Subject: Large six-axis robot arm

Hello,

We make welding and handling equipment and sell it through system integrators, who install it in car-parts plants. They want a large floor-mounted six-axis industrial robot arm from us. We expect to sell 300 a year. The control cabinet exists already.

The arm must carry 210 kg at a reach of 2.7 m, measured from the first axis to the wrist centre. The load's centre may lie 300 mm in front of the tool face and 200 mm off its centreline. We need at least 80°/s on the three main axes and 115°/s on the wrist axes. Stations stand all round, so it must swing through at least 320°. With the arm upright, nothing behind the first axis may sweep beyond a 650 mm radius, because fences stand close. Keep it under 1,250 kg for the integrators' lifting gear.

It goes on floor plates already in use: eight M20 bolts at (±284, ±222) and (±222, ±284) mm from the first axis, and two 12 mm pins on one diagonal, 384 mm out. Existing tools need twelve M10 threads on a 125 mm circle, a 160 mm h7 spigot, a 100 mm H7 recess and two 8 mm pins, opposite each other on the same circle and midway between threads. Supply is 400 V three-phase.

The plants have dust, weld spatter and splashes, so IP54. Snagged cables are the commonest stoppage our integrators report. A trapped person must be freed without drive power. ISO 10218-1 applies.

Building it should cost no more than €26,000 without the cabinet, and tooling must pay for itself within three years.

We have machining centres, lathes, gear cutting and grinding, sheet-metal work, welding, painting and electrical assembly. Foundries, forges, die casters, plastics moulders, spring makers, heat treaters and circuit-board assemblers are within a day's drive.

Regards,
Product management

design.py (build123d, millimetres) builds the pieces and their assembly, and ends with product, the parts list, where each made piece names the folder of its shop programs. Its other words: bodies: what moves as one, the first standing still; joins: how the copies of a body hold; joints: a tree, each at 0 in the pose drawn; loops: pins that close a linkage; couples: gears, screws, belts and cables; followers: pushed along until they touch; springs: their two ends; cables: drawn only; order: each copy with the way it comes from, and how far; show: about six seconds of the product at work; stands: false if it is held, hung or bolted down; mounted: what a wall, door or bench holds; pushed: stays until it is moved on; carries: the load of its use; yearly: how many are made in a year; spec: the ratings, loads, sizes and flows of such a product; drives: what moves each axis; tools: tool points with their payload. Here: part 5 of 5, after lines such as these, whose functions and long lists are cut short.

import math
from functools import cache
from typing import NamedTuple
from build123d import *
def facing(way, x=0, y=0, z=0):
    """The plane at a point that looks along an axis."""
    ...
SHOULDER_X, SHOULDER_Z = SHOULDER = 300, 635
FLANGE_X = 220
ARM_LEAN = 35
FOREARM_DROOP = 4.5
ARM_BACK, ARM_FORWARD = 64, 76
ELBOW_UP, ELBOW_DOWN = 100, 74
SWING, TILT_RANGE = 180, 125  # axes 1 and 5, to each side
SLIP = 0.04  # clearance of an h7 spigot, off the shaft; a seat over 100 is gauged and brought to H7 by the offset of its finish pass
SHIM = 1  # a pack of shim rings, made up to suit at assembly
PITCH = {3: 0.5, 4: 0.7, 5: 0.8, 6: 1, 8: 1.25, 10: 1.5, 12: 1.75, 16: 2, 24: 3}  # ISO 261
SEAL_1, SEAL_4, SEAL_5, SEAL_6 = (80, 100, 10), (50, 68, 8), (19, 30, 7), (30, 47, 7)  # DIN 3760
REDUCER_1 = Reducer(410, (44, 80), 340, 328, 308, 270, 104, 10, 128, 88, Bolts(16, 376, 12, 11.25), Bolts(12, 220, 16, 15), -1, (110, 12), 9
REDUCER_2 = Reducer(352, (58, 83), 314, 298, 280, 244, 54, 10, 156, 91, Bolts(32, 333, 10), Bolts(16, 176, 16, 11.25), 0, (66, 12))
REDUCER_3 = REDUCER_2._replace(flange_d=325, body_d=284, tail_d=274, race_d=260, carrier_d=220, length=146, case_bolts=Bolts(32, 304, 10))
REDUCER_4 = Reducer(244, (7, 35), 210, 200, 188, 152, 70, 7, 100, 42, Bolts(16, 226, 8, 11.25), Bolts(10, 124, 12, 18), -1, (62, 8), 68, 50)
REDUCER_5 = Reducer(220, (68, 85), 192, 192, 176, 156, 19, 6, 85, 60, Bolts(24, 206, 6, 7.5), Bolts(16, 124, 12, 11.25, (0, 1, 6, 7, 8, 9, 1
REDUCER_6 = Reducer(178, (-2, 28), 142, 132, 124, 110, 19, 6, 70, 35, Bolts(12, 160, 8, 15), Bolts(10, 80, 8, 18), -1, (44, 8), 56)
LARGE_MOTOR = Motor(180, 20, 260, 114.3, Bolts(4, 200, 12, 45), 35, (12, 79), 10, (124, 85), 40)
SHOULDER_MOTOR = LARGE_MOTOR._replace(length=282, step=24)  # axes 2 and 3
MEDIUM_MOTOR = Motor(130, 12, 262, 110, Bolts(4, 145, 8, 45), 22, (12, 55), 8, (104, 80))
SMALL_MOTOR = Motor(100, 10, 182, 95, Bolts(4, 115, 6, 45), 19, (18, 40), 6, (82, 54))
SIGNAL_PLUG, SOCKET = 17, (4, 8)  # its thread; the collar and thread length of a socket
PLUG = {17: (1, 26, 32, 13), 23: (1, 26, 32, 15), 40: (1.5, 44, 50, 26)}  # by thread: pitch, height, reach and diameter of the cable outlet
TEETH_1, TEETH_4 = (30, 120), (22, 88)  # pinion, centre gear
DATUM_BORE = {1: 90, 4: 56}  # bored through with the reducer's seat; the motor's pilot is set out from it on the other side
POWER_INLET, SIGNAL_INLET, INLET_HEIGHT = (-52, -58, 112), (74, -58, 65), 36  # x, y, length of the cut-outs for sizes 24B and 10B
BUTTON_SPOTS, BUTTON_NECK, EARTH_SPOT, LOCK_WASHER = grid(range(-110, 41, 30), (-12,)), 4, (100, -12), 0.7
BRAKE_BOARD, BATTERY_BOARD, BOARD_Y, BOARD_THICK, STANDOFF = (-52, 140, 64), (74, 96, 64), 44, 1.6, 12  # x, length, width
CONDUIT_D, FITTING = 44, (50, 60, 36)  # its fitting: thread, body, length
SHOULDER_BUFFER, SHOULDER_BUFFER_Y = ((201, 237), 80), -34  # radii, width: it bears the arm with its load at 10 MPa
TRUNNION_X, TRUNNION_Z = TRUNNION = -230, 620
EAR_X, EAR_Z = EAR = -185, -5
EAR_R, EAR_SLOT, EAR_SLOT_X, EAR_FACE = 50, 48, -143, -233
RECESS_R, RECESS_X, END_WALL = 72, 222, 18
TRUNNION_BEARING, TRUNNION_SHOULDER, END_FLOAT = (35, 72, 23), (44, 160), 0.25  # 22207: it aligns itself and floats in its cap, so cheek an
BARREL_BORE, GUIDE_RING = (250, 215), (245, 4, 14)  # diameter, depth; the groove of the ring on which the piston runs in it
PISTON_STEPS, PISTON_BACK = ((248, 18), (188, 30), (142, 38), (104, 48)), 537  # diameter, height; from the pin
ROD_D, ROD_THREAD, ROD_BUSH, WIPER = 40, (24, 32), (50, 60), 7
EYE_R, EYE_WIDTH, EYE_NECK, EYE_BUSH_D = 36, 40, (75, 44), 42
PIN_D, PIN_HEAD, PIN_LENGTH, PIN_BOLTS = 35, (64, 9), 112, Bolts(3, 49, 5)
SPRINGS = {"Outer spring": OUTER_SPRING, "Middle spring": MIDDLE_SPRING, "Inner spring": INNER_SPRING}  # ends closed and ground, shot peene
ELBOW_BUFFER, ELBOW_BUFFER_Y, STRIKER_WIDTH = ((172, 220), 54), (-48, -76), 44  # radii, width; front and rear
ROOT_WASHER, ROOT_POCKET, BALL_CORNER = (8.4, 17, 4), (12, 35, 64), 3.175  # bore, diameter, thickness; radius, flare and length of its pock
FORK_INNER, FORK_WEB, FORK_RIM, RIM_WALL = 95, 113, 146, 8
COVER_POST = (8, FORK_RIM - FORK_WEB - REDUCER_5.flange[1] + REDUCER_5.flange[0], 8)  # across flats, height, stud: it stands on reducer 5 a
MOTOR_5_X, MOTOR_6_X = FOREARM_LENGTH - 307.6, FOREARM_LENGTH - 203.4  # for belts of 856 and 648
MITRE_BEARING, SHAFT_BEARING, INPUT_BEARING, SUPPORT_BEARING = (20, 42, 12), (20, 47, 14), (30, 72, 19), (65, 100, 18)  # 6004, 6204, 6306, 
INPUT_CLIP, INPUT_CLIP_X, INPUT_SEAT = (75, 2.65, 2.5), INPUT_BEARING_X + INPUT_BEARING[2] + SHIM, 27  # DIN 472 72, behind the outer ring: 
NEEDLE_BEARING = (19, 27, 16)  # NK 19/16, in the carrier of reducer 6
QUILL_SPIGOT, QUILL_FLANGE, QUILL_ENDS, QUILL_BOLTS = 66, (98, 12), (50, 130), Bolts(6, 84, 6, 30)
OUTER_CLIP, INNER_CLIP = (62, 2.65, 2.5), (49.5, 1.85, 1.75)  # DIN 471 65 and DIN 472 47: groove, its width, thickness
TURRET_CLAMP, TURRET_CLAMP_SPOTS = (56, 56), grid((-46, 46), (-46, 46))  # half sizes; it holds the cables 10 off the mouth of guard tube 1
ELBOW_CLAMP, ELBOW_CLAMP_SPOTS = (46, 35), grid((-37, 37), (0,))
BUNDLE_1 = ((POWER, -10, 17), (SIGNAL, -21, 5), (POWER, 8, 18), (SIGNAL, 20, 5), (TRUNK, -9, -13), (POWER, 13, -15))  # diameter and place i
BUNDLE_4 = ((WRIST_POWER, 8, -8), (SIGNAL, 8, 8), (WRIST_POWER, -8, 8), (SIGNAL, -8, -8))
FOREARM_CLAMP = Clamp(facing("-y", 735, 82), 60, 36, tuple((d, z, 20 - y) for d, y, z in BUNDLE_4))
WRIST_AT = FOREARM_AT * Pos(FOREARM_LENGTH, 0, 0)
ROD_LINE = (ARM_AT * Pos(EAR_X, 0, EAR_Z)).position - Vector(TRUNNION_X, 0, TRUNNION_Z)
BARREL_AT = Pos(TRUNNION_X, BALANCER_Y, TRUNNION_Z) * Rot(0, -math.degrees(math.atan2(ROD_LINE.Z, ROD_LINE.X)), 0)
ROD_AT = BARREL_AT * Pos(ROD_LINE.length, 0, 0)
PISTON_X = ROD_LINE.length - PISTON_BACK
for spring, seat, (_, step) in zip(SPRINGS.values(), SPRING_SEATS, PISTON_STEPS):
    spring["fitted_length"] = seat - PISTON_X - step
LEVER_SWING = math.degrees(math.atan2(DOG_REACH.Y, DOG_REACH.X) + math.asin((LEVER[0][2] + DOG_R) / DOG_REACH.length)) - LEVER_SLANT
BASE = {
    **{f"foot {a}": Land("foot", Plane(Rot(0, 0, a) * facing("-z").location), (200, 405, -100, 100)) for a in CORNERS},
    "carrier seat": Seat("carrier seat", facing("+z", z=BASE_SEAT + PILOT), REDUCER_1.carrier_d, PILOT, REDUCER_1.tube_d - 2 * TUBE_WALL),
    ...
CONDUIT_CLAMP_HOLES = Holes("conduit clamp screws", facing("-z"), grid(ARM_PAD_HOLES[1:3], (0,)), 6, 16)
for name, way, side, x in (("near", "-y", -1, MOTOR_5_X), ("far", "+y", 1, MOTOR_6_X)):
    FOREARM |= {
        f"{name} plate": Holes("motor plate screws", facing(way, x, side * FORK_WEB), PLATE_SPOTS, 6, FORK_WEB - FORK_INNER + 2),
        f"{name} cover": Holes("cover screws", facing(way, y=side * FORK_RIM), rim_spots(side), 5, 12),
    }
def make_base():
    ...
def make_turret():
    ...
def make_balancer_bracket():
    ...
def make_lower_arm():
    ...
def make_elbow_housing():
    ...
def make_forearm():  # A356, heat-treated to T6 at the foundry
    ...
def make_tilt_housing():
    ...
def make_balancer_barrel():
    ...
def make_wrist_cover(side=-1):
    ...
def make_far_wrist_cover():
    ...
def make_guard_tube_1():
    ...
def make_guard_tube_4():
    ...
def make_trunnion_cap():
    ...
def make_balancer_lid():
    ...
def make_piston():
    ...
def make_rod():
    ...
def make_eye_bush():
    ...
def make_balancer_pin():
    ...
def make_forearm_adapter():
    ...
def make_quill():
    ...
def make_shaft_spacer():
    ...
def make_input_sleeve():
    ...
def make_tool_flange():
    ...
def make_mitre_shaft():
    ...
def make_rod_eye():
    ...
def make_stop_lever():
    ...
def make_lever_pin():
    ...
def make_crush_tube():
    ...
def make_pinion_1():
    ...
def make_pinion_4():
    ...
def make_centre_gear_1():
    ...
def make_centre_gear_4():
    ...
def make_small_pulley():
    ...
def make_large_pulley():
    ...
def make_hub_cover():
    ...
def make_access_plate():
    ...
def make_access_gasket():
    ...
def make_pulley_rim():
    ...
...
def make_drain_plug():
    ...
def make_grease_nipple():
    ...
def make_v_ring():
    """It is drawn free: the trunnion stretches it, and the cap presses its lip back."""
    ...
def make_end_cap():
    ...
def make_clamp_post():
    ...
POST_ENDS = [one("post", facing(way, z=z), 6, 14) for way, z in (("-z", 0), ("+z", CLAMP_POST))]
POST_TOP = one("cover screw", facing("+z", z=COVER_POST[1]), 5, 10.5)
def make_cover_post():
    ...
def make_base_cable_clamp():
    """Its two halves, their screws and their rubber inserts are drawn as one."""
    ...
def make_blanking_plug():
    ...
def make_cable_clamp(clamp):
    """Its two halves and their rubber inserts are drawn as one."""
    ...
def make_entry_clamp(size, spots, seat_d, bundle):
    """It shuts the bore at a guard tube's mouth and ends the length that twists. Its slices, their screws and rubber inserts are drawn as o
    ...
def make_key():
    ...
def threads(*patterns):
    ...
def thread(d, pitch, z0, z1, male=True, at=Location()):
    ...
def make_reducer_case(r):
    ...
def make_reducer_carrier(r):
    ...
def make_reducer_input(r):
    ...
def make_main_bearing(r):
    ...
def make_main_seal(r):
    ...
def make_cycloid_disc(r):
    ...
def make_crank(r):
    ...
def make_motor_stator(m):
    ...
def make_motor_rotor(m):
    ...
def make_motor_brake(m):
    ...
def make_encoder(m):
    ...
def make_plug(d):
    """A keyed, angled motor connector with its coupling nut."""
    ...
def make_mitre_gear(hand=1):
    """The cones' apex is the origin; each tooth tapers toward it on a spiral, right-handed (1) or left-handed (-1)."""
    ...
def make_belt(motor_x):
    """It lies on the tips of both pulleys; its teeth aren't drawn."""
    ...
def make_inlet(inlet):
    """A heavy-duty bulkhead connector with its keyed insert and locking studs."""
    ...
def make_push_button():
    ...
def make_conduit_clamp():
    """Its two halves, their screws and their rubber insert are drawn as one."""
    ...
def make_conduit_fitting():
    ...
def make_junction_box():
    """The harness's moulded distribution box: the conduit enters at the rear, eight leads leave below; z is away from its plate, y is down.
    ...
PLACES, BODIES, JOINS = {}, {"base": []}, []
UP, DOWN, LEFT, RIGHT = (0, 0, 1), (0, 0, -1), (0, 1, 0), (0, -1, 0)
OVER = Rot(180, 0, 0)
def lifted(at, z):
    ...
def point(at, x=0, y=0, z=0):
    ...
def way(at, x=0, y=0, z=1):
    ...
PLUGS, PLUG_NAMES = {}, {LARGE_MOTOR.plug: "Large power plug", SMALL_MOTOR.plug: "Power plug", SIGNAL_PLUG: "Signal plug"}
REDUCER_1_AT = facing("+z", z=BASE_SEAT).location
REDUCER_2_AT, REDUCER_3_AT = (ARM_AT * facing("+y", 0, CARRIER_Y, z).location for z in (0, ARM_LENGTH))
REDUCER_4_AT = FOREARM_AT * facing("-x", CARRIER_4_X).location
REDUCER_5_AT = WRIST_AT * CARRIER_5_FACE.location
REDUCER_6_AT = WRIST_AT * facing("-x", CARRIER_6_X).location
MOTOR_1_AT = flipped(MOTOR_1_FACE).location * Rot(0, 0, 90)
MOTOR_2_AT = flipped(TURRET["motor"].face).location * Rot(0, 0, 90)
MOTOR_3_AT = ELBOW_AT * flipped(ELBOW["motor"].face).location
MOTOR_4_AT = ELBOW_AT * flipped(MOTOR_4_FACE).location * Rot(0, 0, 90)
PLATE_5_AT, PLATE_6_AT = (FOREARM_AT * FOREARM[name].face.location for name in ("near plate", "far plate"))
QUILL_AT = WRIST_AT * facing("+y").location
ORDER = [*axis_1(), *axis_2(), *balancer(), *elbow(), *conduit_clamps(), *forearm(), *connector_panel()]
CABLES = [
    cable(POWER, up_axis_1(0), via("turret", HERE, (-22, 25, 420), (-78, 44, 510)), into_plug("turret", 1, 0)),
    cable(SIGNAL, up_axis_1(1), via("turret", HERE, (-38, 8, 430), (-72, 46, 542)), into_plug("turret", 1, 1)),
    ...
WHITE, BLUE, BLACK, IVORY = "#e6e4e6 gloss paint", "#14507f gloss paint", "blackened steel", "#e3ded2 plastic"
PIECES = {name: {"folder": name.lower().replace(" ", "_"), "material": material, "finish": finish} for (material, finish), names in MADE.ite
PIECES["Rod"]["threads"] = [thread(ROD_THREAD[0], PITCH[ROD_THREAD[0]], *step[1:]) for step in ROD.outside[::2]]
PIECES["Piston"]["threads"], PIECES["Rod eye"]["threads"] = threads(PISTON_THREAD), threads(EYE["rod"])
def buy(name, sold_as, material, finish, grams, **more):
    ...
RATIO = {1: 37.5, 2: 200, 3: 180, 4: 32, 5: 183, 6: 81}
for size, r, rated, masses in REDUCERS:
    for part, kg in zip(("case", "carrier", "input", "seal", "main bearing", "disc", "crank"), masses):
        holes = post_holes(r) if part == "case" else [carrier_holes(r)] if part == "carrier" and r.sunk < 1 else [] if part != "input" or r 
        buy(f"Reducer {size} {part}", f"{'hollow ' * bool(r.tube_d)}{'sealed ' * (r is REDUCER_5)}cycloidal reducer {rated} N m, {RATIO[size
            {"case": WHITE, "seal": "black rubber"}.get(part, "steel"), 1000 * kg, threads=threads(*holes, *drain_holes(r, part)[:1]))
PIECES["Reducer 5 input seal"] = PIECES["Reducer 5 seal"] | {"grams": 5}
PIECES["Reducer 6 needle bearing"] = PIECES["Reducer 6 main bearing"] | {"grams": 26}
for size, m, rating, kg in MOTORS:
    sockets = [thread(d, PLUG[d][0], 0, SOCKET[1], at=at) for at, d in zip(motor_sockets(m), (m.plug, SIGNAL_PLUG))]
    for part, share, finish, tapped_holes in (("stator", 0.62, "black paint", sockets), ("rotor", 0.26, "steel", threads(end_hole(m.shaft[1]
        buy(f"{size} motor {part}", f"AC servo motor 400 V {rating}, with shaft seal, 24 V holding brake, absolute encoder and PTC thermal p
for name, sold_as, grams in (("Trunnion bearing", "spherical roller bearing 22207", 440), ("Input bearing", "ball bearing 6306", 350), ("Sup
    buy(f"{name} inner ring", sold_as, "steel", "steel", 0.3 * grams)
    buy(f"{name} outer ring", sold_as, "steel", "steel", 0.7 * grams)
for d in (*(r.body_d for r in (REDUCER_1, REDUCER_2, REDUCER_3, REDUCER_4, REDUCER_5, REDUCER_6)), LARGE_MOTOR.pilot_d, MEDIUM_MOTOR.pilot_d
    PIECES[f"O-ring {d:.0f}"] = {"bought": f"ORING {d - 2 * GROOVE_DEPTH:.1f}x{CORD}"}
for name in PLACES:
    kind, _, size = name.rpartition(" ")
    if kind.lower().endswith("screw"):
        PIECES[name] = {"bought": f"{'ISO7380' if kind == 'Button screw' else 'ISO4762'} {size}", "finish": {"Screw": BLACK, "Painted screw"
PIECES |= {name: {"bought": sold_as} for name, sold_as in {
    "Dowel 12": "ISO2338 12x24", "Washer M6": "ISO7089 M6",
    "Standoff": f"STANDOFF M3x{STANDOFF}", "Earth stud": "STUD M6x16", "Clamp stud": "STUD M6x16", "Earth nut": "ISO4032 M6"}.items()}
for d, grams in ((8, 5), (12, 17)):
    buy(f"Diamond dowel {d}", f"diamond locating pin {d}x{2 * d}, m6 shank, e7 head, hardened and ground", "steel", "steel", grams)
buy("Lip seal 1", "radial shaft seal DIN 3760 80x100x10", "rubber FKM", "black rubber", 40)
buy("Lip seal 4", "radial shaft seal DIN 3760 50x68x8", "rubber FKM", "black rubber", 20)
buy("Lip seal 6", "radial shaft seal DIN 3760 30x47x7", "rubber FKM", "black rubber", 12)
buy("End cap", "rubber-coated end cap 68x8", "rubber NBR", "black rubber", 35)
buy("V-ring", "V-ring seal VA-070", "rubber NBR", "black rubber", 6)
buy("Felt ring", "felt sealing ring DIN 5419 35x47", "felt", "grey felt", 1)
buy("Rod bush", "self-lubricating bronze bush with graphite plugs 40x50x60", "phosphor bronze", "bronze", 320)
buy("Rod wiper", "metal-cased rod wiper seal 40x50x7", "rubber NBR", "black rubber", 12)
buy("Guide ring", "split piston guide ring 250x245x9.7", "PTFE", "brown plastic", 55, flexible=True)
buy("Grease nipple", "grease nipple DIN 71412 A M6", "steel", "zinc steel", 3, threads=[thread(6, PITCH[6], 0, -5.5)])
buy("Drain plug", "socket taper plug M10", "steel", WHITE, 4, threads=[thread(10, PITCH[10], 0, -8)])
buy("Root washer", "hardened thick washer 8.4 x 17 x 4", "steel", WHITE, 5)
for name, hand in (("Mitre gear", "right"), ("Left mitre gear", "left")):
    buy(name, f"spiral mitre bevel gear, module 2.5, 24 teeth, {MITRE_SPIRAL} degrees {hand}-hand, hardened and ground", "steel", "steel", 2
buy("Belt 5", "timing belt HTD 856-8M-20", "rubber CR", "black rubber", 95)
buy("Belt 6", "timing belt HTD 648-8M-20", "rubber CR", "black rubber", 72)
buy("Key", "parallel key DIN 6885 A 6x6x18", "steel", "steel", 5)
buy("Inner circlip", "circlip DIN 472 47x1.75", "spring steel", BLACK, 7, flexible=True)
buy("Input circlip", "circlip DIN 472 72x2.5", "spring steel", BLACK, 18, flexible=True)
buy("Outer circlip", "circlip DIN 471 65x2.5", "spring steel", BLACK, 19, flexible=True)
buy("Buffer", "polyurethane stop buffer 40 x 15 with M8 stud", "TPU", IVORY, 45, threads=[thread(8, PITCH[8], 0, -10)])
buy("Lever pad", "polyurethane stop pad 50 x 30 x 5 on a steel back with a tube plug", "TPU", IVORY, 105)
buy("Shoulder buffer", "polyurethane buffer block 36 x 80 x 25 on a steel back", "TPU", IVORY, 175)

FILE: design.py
buy("Elbow buffer", "polyurethane buffer block 48 x 54 x 25 on a steel back", "TPU", IVORY, 155)
buy("Grease plug", "hexagon taper plug M10", "steel", WHITE, 15, threads=[thread(10, PITCH[10], 0, -13)])
buy("Breather", "breather plug M10 with sintered filter", "brass", "nickel", 14, threads=[thread(10, PITCH[10], 0, -13)])
for (d, name), rating, grams in zip(PLUG_NAMES.items(), ("motor plug, keyed, 8 poles, 630 V 70 A", "motor plug, keyed, 8 poles, 630 V 30 A", "encoder plug, keyed, 12 poles"), (380, 110, 55)):
    buy(name, f"angled M{d} {rating}", "zinc", "black plastic", grams, threads=[thread(d, PLUG[d][0], 0, SOCKET[1] + 0.6, False)])
buy("Power inlet", "heavy-duty bulkhead connector size 24B, 690 V 63 A", "aluminium", "grey paint", 380)
buy("Signal inlet", "heavy-duty bulkhead connector size 10B, 42 poles", "aluminium", "grey paint", 210)
buy("Conduit fitting", "conduit fitting M50", "PA6", "black plastic", 55, threads=[thread(FITTING[0], 1.5, 0, -13)])
buy("Conduit nut", "lock nut M50x1.5", "brass", "nickel", 45, threads=[thread(FITTING[0], 1.5, 0, 6, False)])
buy("Brake release button", "push button switch M7, momentary, 72 V DC 3 A", "PBT-GF30", "black plastic", 3, threads=[thread(7, 0.75, -BUTTON_NECK, 3)])
buy("Base cable clamp", "split cable clamp with six rubber inserts", "PA6", "black plastic", 190)
buy("Clamp post", "hexagon spacer M6x70, tapped at both ends", "steel", "zinc steel", 42, threads=threads(*POST_ENDS))
buy("Cover post", "hexagon spacer M5x16, with a stud at one end", "steel", "zinc steel", 7, threads=[*threads(POST_TOP), thread(5, PITCH[5], 0, -COVER_POST[2])])
buy("Conduit clamp", "split conduit clamp 44 with rubber insert", "aluminium", "black paint", 170, threads=threads(CONDUIT_CLAMP_HOLES))
buy("Forearm cable clamp", "split cable clamp with four rubber inserts", "PA6", "black plastic", 32)
buy("Turret cable clamp", "split cable entry clamp IP54 with six rubber inserts", "aluminium", "black paint", 290)
buy("Elbow cable clamp", "split cable entry clamp IP54 with four rubber inserts", "aluminium", "black paint", 130)
for name, size, grams in (("Bearing shim", "56x72", 13), ("Setting shim", "30x42", 5), ("Gear shim", "19x26", 2)):
    buy(name, f"shim rings DIN 988 {size}, a pack of about 1 mm", "steel", "steel", grams)
buy("Lock washer", "toothed lock washer DIN 6798 A M6", "spring steel", "zinc steel", 0.4)
buy("Blanking plug", "blanking plug for a 9 mm hole", "rubber NBR", "black rubber", 0.9)
buy("Button nut", "panel nut M7x0.75", "brass", "nickel", 0.7, threads=[thread(7, 0.75, 0, 1.8, False)])
buy("Junction box", "harness distribution box IP65, 690 V 63 A, with glands", "aluminium", WHITE, 900)


def hinge(name, on_body, moves, at, span=None):
    return {"name": name, "type": "hinge", "on": on_body, "moves": moves, "at": point(at), "axis": way(at), **({"range": list(span)} if span else {})}


def reduces(follows, axis, sense=1):
    return {"follows": follows, "drive": f"axis {axis}", "ratio": sense * RATIO[axis], "between": [f"Reducer {axis} input-1", f"Reducer {axis} carrier-1"], "unit": True}


def drive(axis, size, k, rated, peak, speed):
    return {"joint": f"axis {axis}", "by": [f"{size} motor stator-{k}", f"{size} motor rotor-{k}"], "rated": rated, "peak": peak, "speed": speed, "brake": True}


def stroke(lean):
    """How far the balancer's rod has come out, from where it is drawn, when the arm leans forward by an angle."""
    pin = point(Pos(SHOULDER_X, 0, SHOULDER_Z) * Rot(0, lean, 0), EAR_X, 0, EAR_Z)
    return round(math.dist(pin[::2], TRUNNION) - ROD_LINE.length)


def pose(*angles, seconds=1.2):
    return {"move": {f"axis {k + 1}": angle for k, angle in enumerate(angles)}, "seconds": seconds}


def each(name, piece):
    return [at * piece for at in PLACES[name]]


ELBOW_POSE = ARM_LEAN + FOREARM_DROOP

if __name__ == "__main__":
    assembly = Compound(children=[
        *each("Turret", make_turret()),  # Turret
        *each("Centre gear 1", make_centre_gear_1()),  # Centre gear 1
        *each("Guard tube 1", make_guard_tube_1()),  # Guard tube 1
        *each("Base", make_base()),  # Base
        *each("Stop lever", make_stop_lever()),  # Stop lever
        *each("Lever pin", make_lever_pin()),  # Lever pin
        *each("Crush tube", make_crush_tube()),  # Crush tube
        *each("Bottom gasket", make_bottom_gasket()),  # Bottom gasket
        *each("Bottom cover", make_bottom_cover()),  # Bottom cover
        *each("Pinion 1", make_pinion_1()),  # Pinion 1
        *each("Pinion washer 1", make_pinion_washer_1()),  # Pinion washer 1
        *each("Conduit holder", make_conduit_holder()),  # Conduit holder
        *each("Lower arm", make_lower_arm()),  # Lower arm
        *each("Hub cover", make_hub_cover()),  # Hub cover
        *each("Balancer barrel", make_balancer_barrel()),  # Balancer barrel
        *each("Outer spring", make_outer_spring()),  # Outer spring
        *each("Middle spring", make_middle_spring()),  # Middle spring
        *each("Inner spring", make_inner_spring()),  # Inner spring
        *each("Piston", make_piston()),  # Piston
        *each("Rod", make_rod()),  # Rod
        *each("Rod eye", make_rod_eye()),  # Rod eye
        *each("Eye bush", make_eye_bush()),  # Eye bush
        *each("Balancer lid", make_balancer_lid()),  # Balancer lid
        *each("Balancer bracket", make_balancer_bracket()),  # Balancer bracket
        *each("Trunnion cap", make_trunnion_cap()),  # Trunnion cap
        *each("Balancer pin", make_balancer_pin()),  # Balancer pin
        *each("Elbow housing", make_elbow_housing()),  # Elbow housing
        *each("Centre gear 4", make_centre_gear_4()),  # Centre gear 4
        *each("Guard tube 4", make_guard_tube_4()),  # Guard tube 4
        *each("Forearm adapter", make_forearm_adapter()),  # Forearm adapter
        *each("Pinion 4", make_pinion_4()),  # Pinion 4
        *each("Pinion washer 4", make_pinion_washer_4()),  # Pinion washer 4
        *each("Box plate", make_box_plate()),  # Box plate
        *each("Forearm", make_forearm()),  # Forearm
        *each("Mitre washer", make_mitre_washer()),  # Mitre washer
        *each("Tilt housing", make_tilt_housing()),  # Tilt housing
        *each("Tool flange", make_tool_flange()),  # Tool flange
        *each("Mitre shaft", make_mitre_shaft()),  # Mitre shaft
        *each("Quill", make_quill()),  # Quill
        *each("Shaft spacer", make_shaft_spacer()),  # Shaft spacer
        *each("Input sleeve", make_input_sleeve()),  # Input sleeve
        *each("Motor plate", make_motor_plate()),  # Motor plate
        *each("Small pulley", make_small_pulley()),  # Small pulley
        *each("Large pulley", make_large_pulley()),  # Large pulley
        *each("Pulley rim", make_pulley_rim()),  # Pulley rim
        *each("Cover gasket", make_cover_gasket()),  # Cover gasket
        *each("Wrist cover", make_wrist_cover()),  # Wrist cover
        *each("Far cover gasket", make_far_cover_gasket()),  # Far cover gasket
        *each("Far wrist cover", make_far_wrist_cover()),  # Far wrist cover
        *each("Access gasket", make_access_gasket()),  # Access gasket
        *each("Access plate", make_access_plate()),  # Access plate
        *each("Connector plate", make_connector_plate()),  # Connector plate
        *each("Button guard", make_button_guard()),  # Button guard
        *each("Brake board", make_brake_board()),  # Brake board
        *each("Battery board", make_battery_board()),  # Battery board
        *each("Panel gasket", make_panel_gasket()),  # Panel gasket
        *each("Lip seal 1", make_lip_seal(*SEAL_1)),  # Lip seal 1
        *each("Buffer", make_buffer()),  # Buffer
        *each("Lever pad", make_lever_pad()),  # Lever pad
        *each("Shoulder buffer", make_buffer_block(*SHOULDER_BUFFER)),  # Shoulder buffer
        *each("Elbow buffer", make_buffer_block(*ELBOW_BUFFER)),  # Elbow buffer
        *each("Drain plug", make_drain_plug()),  # Drain plug
        *each("Grease plug", make_grease_plug()),  # Grease plug
        *each("Breather", make_breather()),  # Breather
        *each("Reducer 1 case", make_reducer_case(REDUCER_1)),  # Reducer 1 case
        *each("Reducer 1 carrier", make_reducer_carrier(REDUCER_1)),  # Reducer 1 carrier
        *each("Reducer 1 input", make_reducer_input(REDUCER_1)),  # Reducer 1 input
        *each("Reducer 1 seal", make_main_seal(REDUCER_1)),  # Reducer 1 seal
        *each("Reducer 1 main bearing", make_main_bearing(REDUCER_1)),  # Reducer 1 main bearing
        *each("Reducer 1 disc", make_cycloid_disc(REDUCER_1)),  # Reducer 1 disc
        *each("Reducer 1 crank", make_crank(REDUCER_1)),  # Reducer 1 crank
        *each("O-ring 340", make_o_ring(REDUCER_1.body_d)),  # O-ring 340
        *each("O-ring 98", make_o_ring(REDUCER_1.recess_d)),  # O-ring 98
        *each("Dowel 12", make_dowel(12)),  # Dowel 12
        *each("Diamond dowel 12", make_diamond_dowel(12)),  # Diamond dowel 12
        *each("Base cable clamp", make_base_cable_clamp()),  # Base cable clamp
        *each("Clamp stud", ring(0, 6, 0, 16)),  # Clamp stud
        *each("Clamp post", make_clamp_post()),  # Clamp post
        *each("Lock washer", ring(6.4, 11, 0, LOCK_WASHER)),  # Lock washer
        *each("Large motor stator", make_motor_stator(LARGE_MOTOR)),  # Large motor stator
        *each("Large motor brake", make_motor_brake(LARGE_MOTOR)),  # Large motor brake
        *each("Large motor encoder", make_encoder(LARGE_MOTOR)),  # Large motor encoder
        *each("Large motor rotor", make_motor_rotor(LARGE_MOTOR)),  # Large motor rotor
        *each("O-ring 114", make_o_ring(LARGE_MOTOR.pilot_d)),  # O-ring 114
        *each("Large power plug", make_plug(LARGE_MOTOR.plug)),  # Large power plug
        *each("Power plug", make_plug(SMALL_MOTOR.plug)),  # Power plug
        *each("Signal plug", make_plug(SIGNAL_PLUG)),  # Signal plug
        *each("Conduit fitting", make_conduit_fitting()),  # Conduit fitting
        *each("Conduit nut", make_nut(FITTING[0], 57, 6)),  # Conduit nut
        *each("Conduit clamp", make_conduit_clamp()),  # Conduit clamp
        *each("Reducer 2 case", make_reducer_case(REDUCER_2)),  # Reducer 2 case
        *each("Reducer 2 carrier", make_reducer_carrier(REDUCER_2)),  # Reducer 2 carrier
        *each("Reducer 2 input", make_reducer_input(REDUCER_2)),  # Reducer 2 input
        *each("Reducer 2 seal", make_main_seal(REDUCER_2)),  # Reducer 2 seal
        *each("Reducer 2 main bearing", make_main_bearing(REDUCER_2)),  # Reducer 2 main bearing
        *each("Reducer 2 disc", make_cycloid_disc(REDUCER_2)),  # Reducer 2 disc
        *each("Reducer 2 crank", make_crank(REDUCER_2)),  # Reducer 2 crank
        *each("O-ring 314", make_o_ring(REDUCER_2.body_d)),  # O-ring 314
        *each("Shoulder motor stator", make_motor_stator(SHOULDER_MOTOR)),  # Shoulder motor stator
        *each("Shoulder motor brake", make_motor_brake(SHOULDER_MOTOR)),  # Shoulder motor brake
        *each("Shoulder motor encoder", make_encoder(SHOULDER_MOTOR)),  # Shoulder motor encoder
        *each("Shoulder motor rotor", make_motor_rotor(SHOULDER_MOTOR)),  # Shoulder motor rotor
        *each("Rod bush", ring(ROD_D, ROD_BUSH[0] + 0.03, 0, ROD_BUSH[1])),  # Rod bush
        *each("Rod wiper", make_lip_seal(ROD_D, ROD_BUSH[0], WIPER)),  # Rod wiper
        *each("Guide ring", make_circlip(GUIDE_RING[0], BARREL_BORE[0] - 0.2, GUIDE_RING[2] - GUIDE_RING[1] - 0.3)),  # Guide ring
        *each("V-ring", make_v_ring()),  # V-ring
        *each("Grease nipple", make_grease_nipple()),  # Grease nipple
        *each("Felt ring", ring(PIN_D, PIN_D + 12, 0, (EAR_SLOT - EYE_WIDTH) / 2)),  # Felt ring
        *each("Trunnion bearing inner ring", make_inner_ring(*TRUNNION_BEARING)),  # Trunnion bearing inner ring
        *each("Trunnion bearing outer ring", make_outer_ring(*TRUNNION_BEARING)),  # Trunnion bearing outer ring
        *each("Lip seal 4", make_lip_seal(*SEAL_4)),  # Lip seal 4
        *each("Reducer 3 case", make_reducer_case(REDUCER_3)),  # Reducer 3 case
        *each("Reducer 3 carrier", make_reducer_carrier(REDUCER_3)),  # Reducer 3 carrier
        *each("Reducer 3 input", make_reducer_input(REDUCER_3)),  # Reducer 3 input
        *each("Reducer 3 seal", make_main_seal(REDUCER_3)),  # Reducer 3 seal
        *each("Reducer 3 main bearing", make_main_bearing(REDUCER_3)),  # Reducer 3 main bearing
        *each("Reducer 3 disc", make_cycloid_disc(REDUCER_3)),  # Reducer 3 disc
        *each("Reducer 3 crank", make_crank(REDUCER_3)),  # Reducer 3 crank
        *each("O-ring 284", make_o_ring(REDUCER_3.body_d)),  # O-ring 284
        *each("Reducer 4 case", make_reducer_case(REDUCER_4)),  # Reducer 4 case
        *each("Reducer 4 carrier", make_reducer_carrier(REDUCER_4)),  # Reducer 4 carrier
        *each("Reducer 4 input", make_reducer_input(REDUCER_4)),  # Reducer 4 input
        *each("Reducer 4 seal", make_main_seal(REDUCER_4)),  # Reducer 4 seal
        *each("Reducer 4 main bearing", make_main_bearing(REDUCER_4)),  # Reducer 4 main bearing
        *each("Reducer 4 disc", make_cycloid_disc(REDUCER_4)),  # Reducer 4 disc
        *each("Reducer 4 crank", make_crank(REDUCER_4)),  # Reducer 4 crank
        *each("O-ring 210", make_o_ring(REDUCER_4.body_d)),  # O-ring 210
        *each("O-ring 68", make_o_ring(REDUCER_4.recess_d)),  # O-ring 68
        *each("Diamond dowel 8", make_diamond_dowel(8)),  # Diamond dowel 8
        *each("Medium motor stator", make_motor_stator(MEDIUM_MOTOR)),  # Medium motor stator
        *each("Medium motor brake", make_motor_brake(MEDIUM_MOTOR)),  # Medium motor brake
        *each("Medium motor encoder", make_encoder(MEDIUM_MOTOR)),  # Medium motor encoder
        *each("Medium motor rotor", make_motor_rotor(MEDIUM_MOTOR)),  # Medium motor rotor
        *each("O-ring 110", make_o_ring(MEDIUM_MOTOR.pilot_d)),  # O-ring 110
        *each("Junction box", make_junction_box()),  # Junction box
        *each("Blanking plug", make_blanking_plug()),  # Blanking plug
        *each("Reducer 6 case", make_reducer_case(REDUCER_6)),  # Reducer 6 case
        *each("Reducer 6 carrier", make_reducer_carrier(REDUCER_6)),  # Reducer 6 carrier
        *each("Reducer 6 input", make_reducer_input(REDUCER_6)),  # Reducer 6 input
        *each("Reducer 6 seal", make_main_seal(REDUCER_6)),  # Reducer 6 seal
        *each("Reducer 6 main bearing", make_main_bearing(REDUCER_6)),  # Reducer 6 main bearing
        *each("Reducer 6 disc", make_cycloid_disc(REDUCER_6)),  # Reducer 6 disc
        *each("Reducer 6 crank", make_crank(REDUCER_6)),  # Reducer 6 crank
        *each("O-ring 142", make_o_ring(REDUCER_6.body_d)),  # O-ring 142
        *each("Input bearing inner ring", make_inner_ring(*INPUT_BEARING)),  # Input bearing inner ring
        *each("Input bearing outer ring", make_outer_ring(*INPUT_BEARING)),  # Input bearing outer ring
        *each("Reducer 6 needle bearing", ring(NEEDLE_BEARING[0] + SLIP, NEEDLE_BEARING[1], 0, NEEDLE_BEARING[2])),  # Reducer 6 needle bearing
        *each("Bearing shim", ring(56, INPUT_BEARING[1] - 0.2, 0, SHIM)),  # Bearing shim
        *each("Setting shim", ring(INPUT_BEARING[0] + 0.2, MITRE_BEARING[1] - 0.2, 0, SHIM)),  # Setting shim
        *each("Gear shim", ring(SMALL_MOTOR.shaft_d + 0.2, 26, 0, SHIM)),  # Gear shim
        *each("Input circlip", make_circlip(63, INPUT_CLIP[0], INPUT_CLIP[2])),  # Input circlip
        *each("Mitre gear", make_mitre_gear()),  # Mitre gear
        *each("Left mitre gear", make_mitre_gear(-1)),  # Left mitre gear
        *each("Key", make_key()),  # Key
        *each("End cap", make_end_cap()),  # End cap
        *each("Lip seal 6", make_lip_seal(*SEAL_6)),  # Lip seal 6
        *each("Mitre bearing inner ring", make_inner_ring(*MITRE_BEARING)),  # Mitre bearing inner ring
        *each("Mitre bearing outer ring", make_outer_ring(*MITRE_BEARING)),  # Mitre bearing outer ring
        *each("Shaft bearing inner ring", make_inner_ring(*SHAFT_BEARING)),  # Shaft bearing inner ring
        *each("Shaft bearing outer ring", make_outer_ring(*SHAFT_BEARING)),  # Shaft bearing outer ring
        *each("O-ring 66", make_o_ring(QUILL_SPIGOT)),  # O-ring 66
        *each("Inner circlip", make_circlip(41, INNER_CLIP[0], INNER_CLIP[2])),  # Inner circlip
        *each("Reducer 5 case", make_reducer_case(REDUCER_5)),  # Reducer 5 case
        *each("Reducer 5 carrier", make_reducer_carrier(REDUCER_5)),  # Reducer 5 carrier
        *each("Reducer 5 input", make_reducer_input(REDUCER_5)),  # Reducer 5 input
        *each("Reducer 5 seal", make_main_seal(REDUCER_5)),  # Reducer 5 seal
        *each("Reducer 5 input seal", make_lip_seal(*SEAL_5)),  # Reducer 5 input seal
        *each("Reducer 5 main bearing", make_main_bearing(REDUCER_5)),  # Reducer 5 main bearing
        *each("Reducer 5 disc", make_cycloid_disc(REDUCER_5)),  # Reducer 5 disc
        *each("Reducer 5 crank", make_crank(REDUCER_5)),  # Reducer 5 crank
        *each("O-ring 192", make_o_ring(REDUCER_5.body_d)),  # O-ring 192
        *each("Cover post", make_cover_post()),  # Cover post
        *each("Support bearing inner ring", make_inner_ring(*SUPPORT_BEARING)),  # Support bearing inner ring
        *each("Support bearing outer ring", make_outer_ring(*SUPPORT_BEARING)),  # Support bearing outer ring
        *each("Outer circlip", make_circlip(OUTER_CLIP[0], 73, OUTER_CLIP[2])),  # Outer circlip
        *each("Small motor stator", make_motor_stator(SMALL_MOTOR)),  # Small motor stator
        *each("Small motor brake", make_motor_brake(SMALL_MOTOR)),  # Small motor brake
        *each("Small motor encoder", make_encoder(SMALL_MOTOR)),  # Small motor encoder
        *each("Small motor rotor", make_motor_rotor(SMALL_MOTOR)),  # Small motor rotor
        *each("Washer M6", ring(6.4, 12, 0, 1.6)),  # Washer M6
        *each("Belt 5", make_belt(MOTOR_5_X)),  # Belt 5
        *each("Belt 6", make_belt(MOTOR_6_X)),  # Belt 6
        *each("Forearm cable clamp", make_cable_clamp(FOREARM_CLAMP)),  # Forearm cable clamp
        *each("Turret cable clamp", make_entry_clamp(TURRET_CLAMP, TURRET_CLAMP_SPOTS, SEAL_1[1], BUNDLE_1)),  # Turret cable clamp
        *each("Elbow cable clamp", make_entry_clamp(ELBOW_CLAMP, ELBOW_CLAMP_SPOTS, DATUM_BORE[4], [(d, -y, z) for d, y, z in BUNDLE_4])),  # Elbow cable clamp
        *each("Standoff", ring(3, 4.2, 0, STANDOFF)),  # Standoff
        *each("Earth stud", ring(0, 6, 0, 16)),  # Earth stud
        *each("Earth nut", make_nut(6, 10, 5.2)),  # Earth nut
        *each("Brake release button", make_push_button()),  # Brake release button
        *each("Button nut", make_nut(7, 10, 1.8)),  # Button nut
        *each("Power inlet", make_inlet(POWER_INLET)),  # Power inlet
        *each("Signal inlet", make_inlet(SIGNAL_INLET)),  # Signal inlet
        *each("Screw M8x20", make_screw(8, 20)),  # Screw M8x20
        *each("Screw M12x45", make_screw(12, 45)),  # Screw M12x45
        *each("Screw M16x65", make_screw(16, 65)),  # Screw M16x65
        *each("Bright screw M6x12", make_screw(6, 12)),  # Bright screw M6x12
        *each("Button screw M4x8", make_button_screw(4, 8)),  # Button screw M4x8
        *each("Button screw M10x25", make_button_screw(10, 25)),  # Button screw M10x25
        *each("Screw M12x40", make_screw(12, 40)),  # Screw M12x40
        *each("Screw M6x12", make_screw(6, 12)),  # Screw M6x12
        *each("Screw M10x45", make_screw(10, 45)),  # Screw M10x45
        *each("Screw M12x35", make_screw(12, 35)),  # Screw M12x35
        *each("Screw M16x50", make_screw(16, 50)),  # Screw M16x50
        *each("Button screw M6x10", make_button_screw(6, 10)),  # Button screw M6x10
        *each("Painted screw M8x25", make_screw(8, 25)),  # Painted screw M8x25
        *each("Screw M16x70", make_screw(16, 70)),  # Screw M16x70
        *each("Painted screw M6x16", make_screw(6, 16)),  # Painted screw M6x16
        *each("Painted screw M5x12", make_screw(5, 12)),  # Painted screw M5x12
        *each("Screw M8x35", make_screw(8, 35)),  # Screw M8x35
        *each("Button screw M8x20", make_button_screw(8, 20)),  # Button screw M8x20
        *each("Screw M8x25", make_screw(8, 25)),  # Screw M8x25
        *each("Screw M5x10", make_screw(5, 10)),  # Screw M5x10
        *each("Button screw M6x16", make_button_screw(6, 16)),  # Button screw M6x16
        *each("Screw M12x90", make_screw(12, 90)),  # Screw M12x90
        *each("Screw M6x25", make_screw(6, 25)),  # Screw M6x25
        *each("Screw M6x16", make_screw(6, 16)),  # Screw M6x16
        *each("Button screw M6x12", make_button_screw(6, 12)),  # Button screw M6x12
        *each("Bright screw M5x25", make_screw(5, 25)),  # Bright screw M5x25
        *each("Painted screw M6x35", make_screw(6, 35)),  # Painted screw M6x35
        *each("Root washer", ring(*ROOT_WASHER[:2], 0, ROOT_WASHER[2])),  # Root washer
        *each("Painted screw M8x45", make_screw(8, 45)),  # Painted screw M8x45
        *each("Screw M6x45", make_screw(6, 45)),  # Screw M6x45
        *each("Button screw M4x12", make_button_screw(4, 12)),  # Button screw M4x12
        *each("Button screw M3x8", make_button_screw(3, 8)),  # Button screw M3x8
    ])

product = {
    "name": "Six-axis industrial robot, 210 kg, 2.7 m",
    "yearly": 300,
    "pieces": PIECES,
    "bodies": BODIES,
    "joins": JOINS,

    # Axes 1, 2, 3 and 5 have buffers just beyond their ranges; the controller alone ends those of 4 and 6
    "joints": [
        hinge("axis 1", "base", "turret", REDUCER_1_AT, (-SWING, SWING)),
        hinge("axis 2", "turret", "lower arm", REDUCER_2_AT, (ARM_LEAN - ARM_BACK, ARM_LEAN + ARM_FORWARD)),
        hinge("axis 3", "lower arm", "elbow", REDUCER_3_AT, (-ELBOW_POSE - ELBOW_UP, ELBOW_DOWN - ELBOW_POSE)),
        hinge("axis 4", "elbow", "forearm", REDUCER_4_AT * OVER, (-200, 200)),
        hinge("axis 5", "forearm", "tilt housing", QUILL_AT, (-TILT_RANGE, TILT_RANGE)),
        hinge("axis 6", "tilt housing", "flange", REDUCER_6_AT * OVER, (-360, 360)),
        hinge("centre gear 1", "turret", "centre gear 1", lifted(REDUCER_1_AT, REDUCER_1.length)),
        hinge("rotor 1", "turret", "rotor 1", MOTOR_1_AT * OVER),
        hinge("rotor 2", "turret", "rotor 2", MOTOR_2_AT * OVER),
        hinge("rotor 3", "elbow", "rotor 3", MOTOR_3_AT * OVER),
        hinge("centre gear 4", "elbow", "centre gear 4", lifted(REDUCER_4_AT, REDUCER_4.length) * OVER),
        hinge("rotor 4", "elbow", "rotor 4", MOTOR_4_AT),
        hinge("input 5", "forearm", "input 5", lifted(REDUCER_5_AT, REDUCER_5.length) * OVER),
        hinge("rotor 5", "forearm", "rotor 5", PLATE_5_AT * OVER),
        hinge("input 6", "tilt housing", "input 6", lifted(REDUCER_6_AT, REDUCER_6.length) * OVER),
        hinge("mitre shaft", "tilt housing", "mitre shaft", lifted(QUILL_AT, FORK_INNER)),
        hinge("rotor 6", "forearm", "rotor 6", PLATE_6_AT),
        hinge("balancer swing", "turret", "balancer barrel", BARREL_AT * facing("+y").location),
        {"name": "balancer stroke", "type": "slide", "on": "balancer barrel", "moves": "balancer rod", "at": point(BARREL_AT, RECESS_X), "axis": way(BARREL_AT, 1, 0, 0), "range": [stroke(0), stroke(ARM_FORWARD)]},
        hinge("stop lever", "base", "stop lever", BASE["lever"].face.location, (-LEVER_SWING, LEVER_SWING)),
    ],
    "followers": [{"joint": "stop lever", "between": ["Stop lever-1", "Turret-1"], "pushed": True}],
    "loops": [{"between": ["balancer rod", "lower arm"], "at": point(ROD_AT), "axis": list(LEFT)}],
    "couples": [
        reduces("centre gear 1", 1),
        {"follows": "rotor 1", "drive": "centre gear 1", "ratio": -TEETH_1[1] / TEETH_1[0], "between": ["Pinion 1-1", "Centre gear 1-1"]},
        reduces("rotor 2", 2),
        reduces("rotor 3", 3, -1),
        reduces("centre gear 4", 4),
        {"follows": "rotor 4", "drive": "centre gear 4", "ratio": -TEETH_4[1] / TEETH_4[0], "between": ["Pinion 4-1", "Centre gear 4-1"]},
        reduces("input 5", 5),
        {"follows": "rotor 5", "drive": "input 5", "between": ["Small pulley-1", "Large pulley-1"], "belt": "Belt 5-1"},
        reduces("input 6", 6),
        {"follows": "mitre shaft", "drive": "input 6", "ratio": -1, "between": ["Left mitre gear-1", "Mitre gear-1"]},
        {"follows": "rotor 6", "drive": "mitre shaft", "between": ["Small pulley-2", "Large pulley-2"], "belt": "Belt 6-1"},
    ],
    "springs": [
        {"copy": f"{name}-1", "from": ["balancer rod", point(BARREL_AT, PISTON_X + step)], "to": ["balancer barrel", point(BARREL_AT, PISTON_X + step + spring["fitted_length"])]}
        for (name, spring), (_, step) in zip(SPRINGS.items(), PISTON_STEPS)
    ],
    # Motor torque x ratio x 0.85, or the reducer's own rating where that is lower
    "drives": [
        drive(1, "Large", 1, 4400, 11000, 120),
        drive(2, "Shoulder", 1, 6900, 17250, 90),
        drive(3, "Shoulder", 2, 5600, 14000, 100),
        drive(4, "Medium", 1, 1370, 3400, 140),
        drive(5, "Small", 1, 1400, 3500, 130),
        {**drive(6, "Small", 2, 620, 1550, 220), "with": "axis 5"},
    ],
    "tools": [{"on": "Tool flange-1", "at": point(WRIST_AT, FLANGE_X), "payload_kg": 210}],
    # Supply, all from the controller's cabinet (three-phase 400 V, 10 kVA), which holds the six servo drives and the two-channel stop circuit:
    #   motor rails  0 to 400 V three-phase, power inlet: drives 1 to 3, 18 A and 48 A peak, on 4 mm2 and 70 A plugs; drives 4 to 6, 9 A and 25 A peak, on 1.5 mm2 and 30 A plugs
    #   brake rail   24 V, 10 A, power inlet and brake board (8 A fuse): one output a brake, 1.2 A on axes 1 to 3, 0.7 A on 4 to 6, a pair in each motor's power cable
    #   encoder rail 5 V, 1 A, signal inlet; 3.6 V, 0.3 mA from the battery board keeps the turn count while the cabinet is off
    #   earth        6 mm2 from the power inlet to the stud on the connector plate and a screw in the base, and by the trunk to the elbow housing; a core in each power cable to its motor
    # Motors 1 and 2: a power cable (phases, earth, brake) and a signal cable (encoder, battery, winding thermistor) each, from the inlets up guard tube 1.
    # Motors 3 to 6: a power and a signal trunk up guard tube 1 and through the conduit to the junction box, and two cables each from there; 5 and 6 through guard tube 4.
    # Each release button, on its pair of wires, feeds one brake from the brake board, which quenches each coil at 36 V. The stop buttons, on cabinet and pendant, cut the drives and the brake outputs.
    "cables": CABLES,
    # The piston goes in under a press, the rod is pinned with the arm upright, and the harness is laid before its clamps
    "order": ORDER,
    "show": [
        pose(-50, 50, -40, 0, 75, 0),
        pose(-50, 78, -32, 0, 40, -50, seconds=0.8),
        pose(10, 35, -55, 110, 70, 120),
        pose(75, 62, -38, 0, 62, 310),
        pose(30, 25, -45, -100, -60, 90),
        pose(0, 0, 0, 0, 0, 0),
    ],
    "carries": [{"on": ["Tool flange-1"], "newtons": 2060}],
    "stands": False,
    "mounted": ["Base-1"],
    "spec": {"grams": 1100000, "volts": 400, "ip": 54, "mates": [["Tool flange-1", "PCD 125"]]},
}
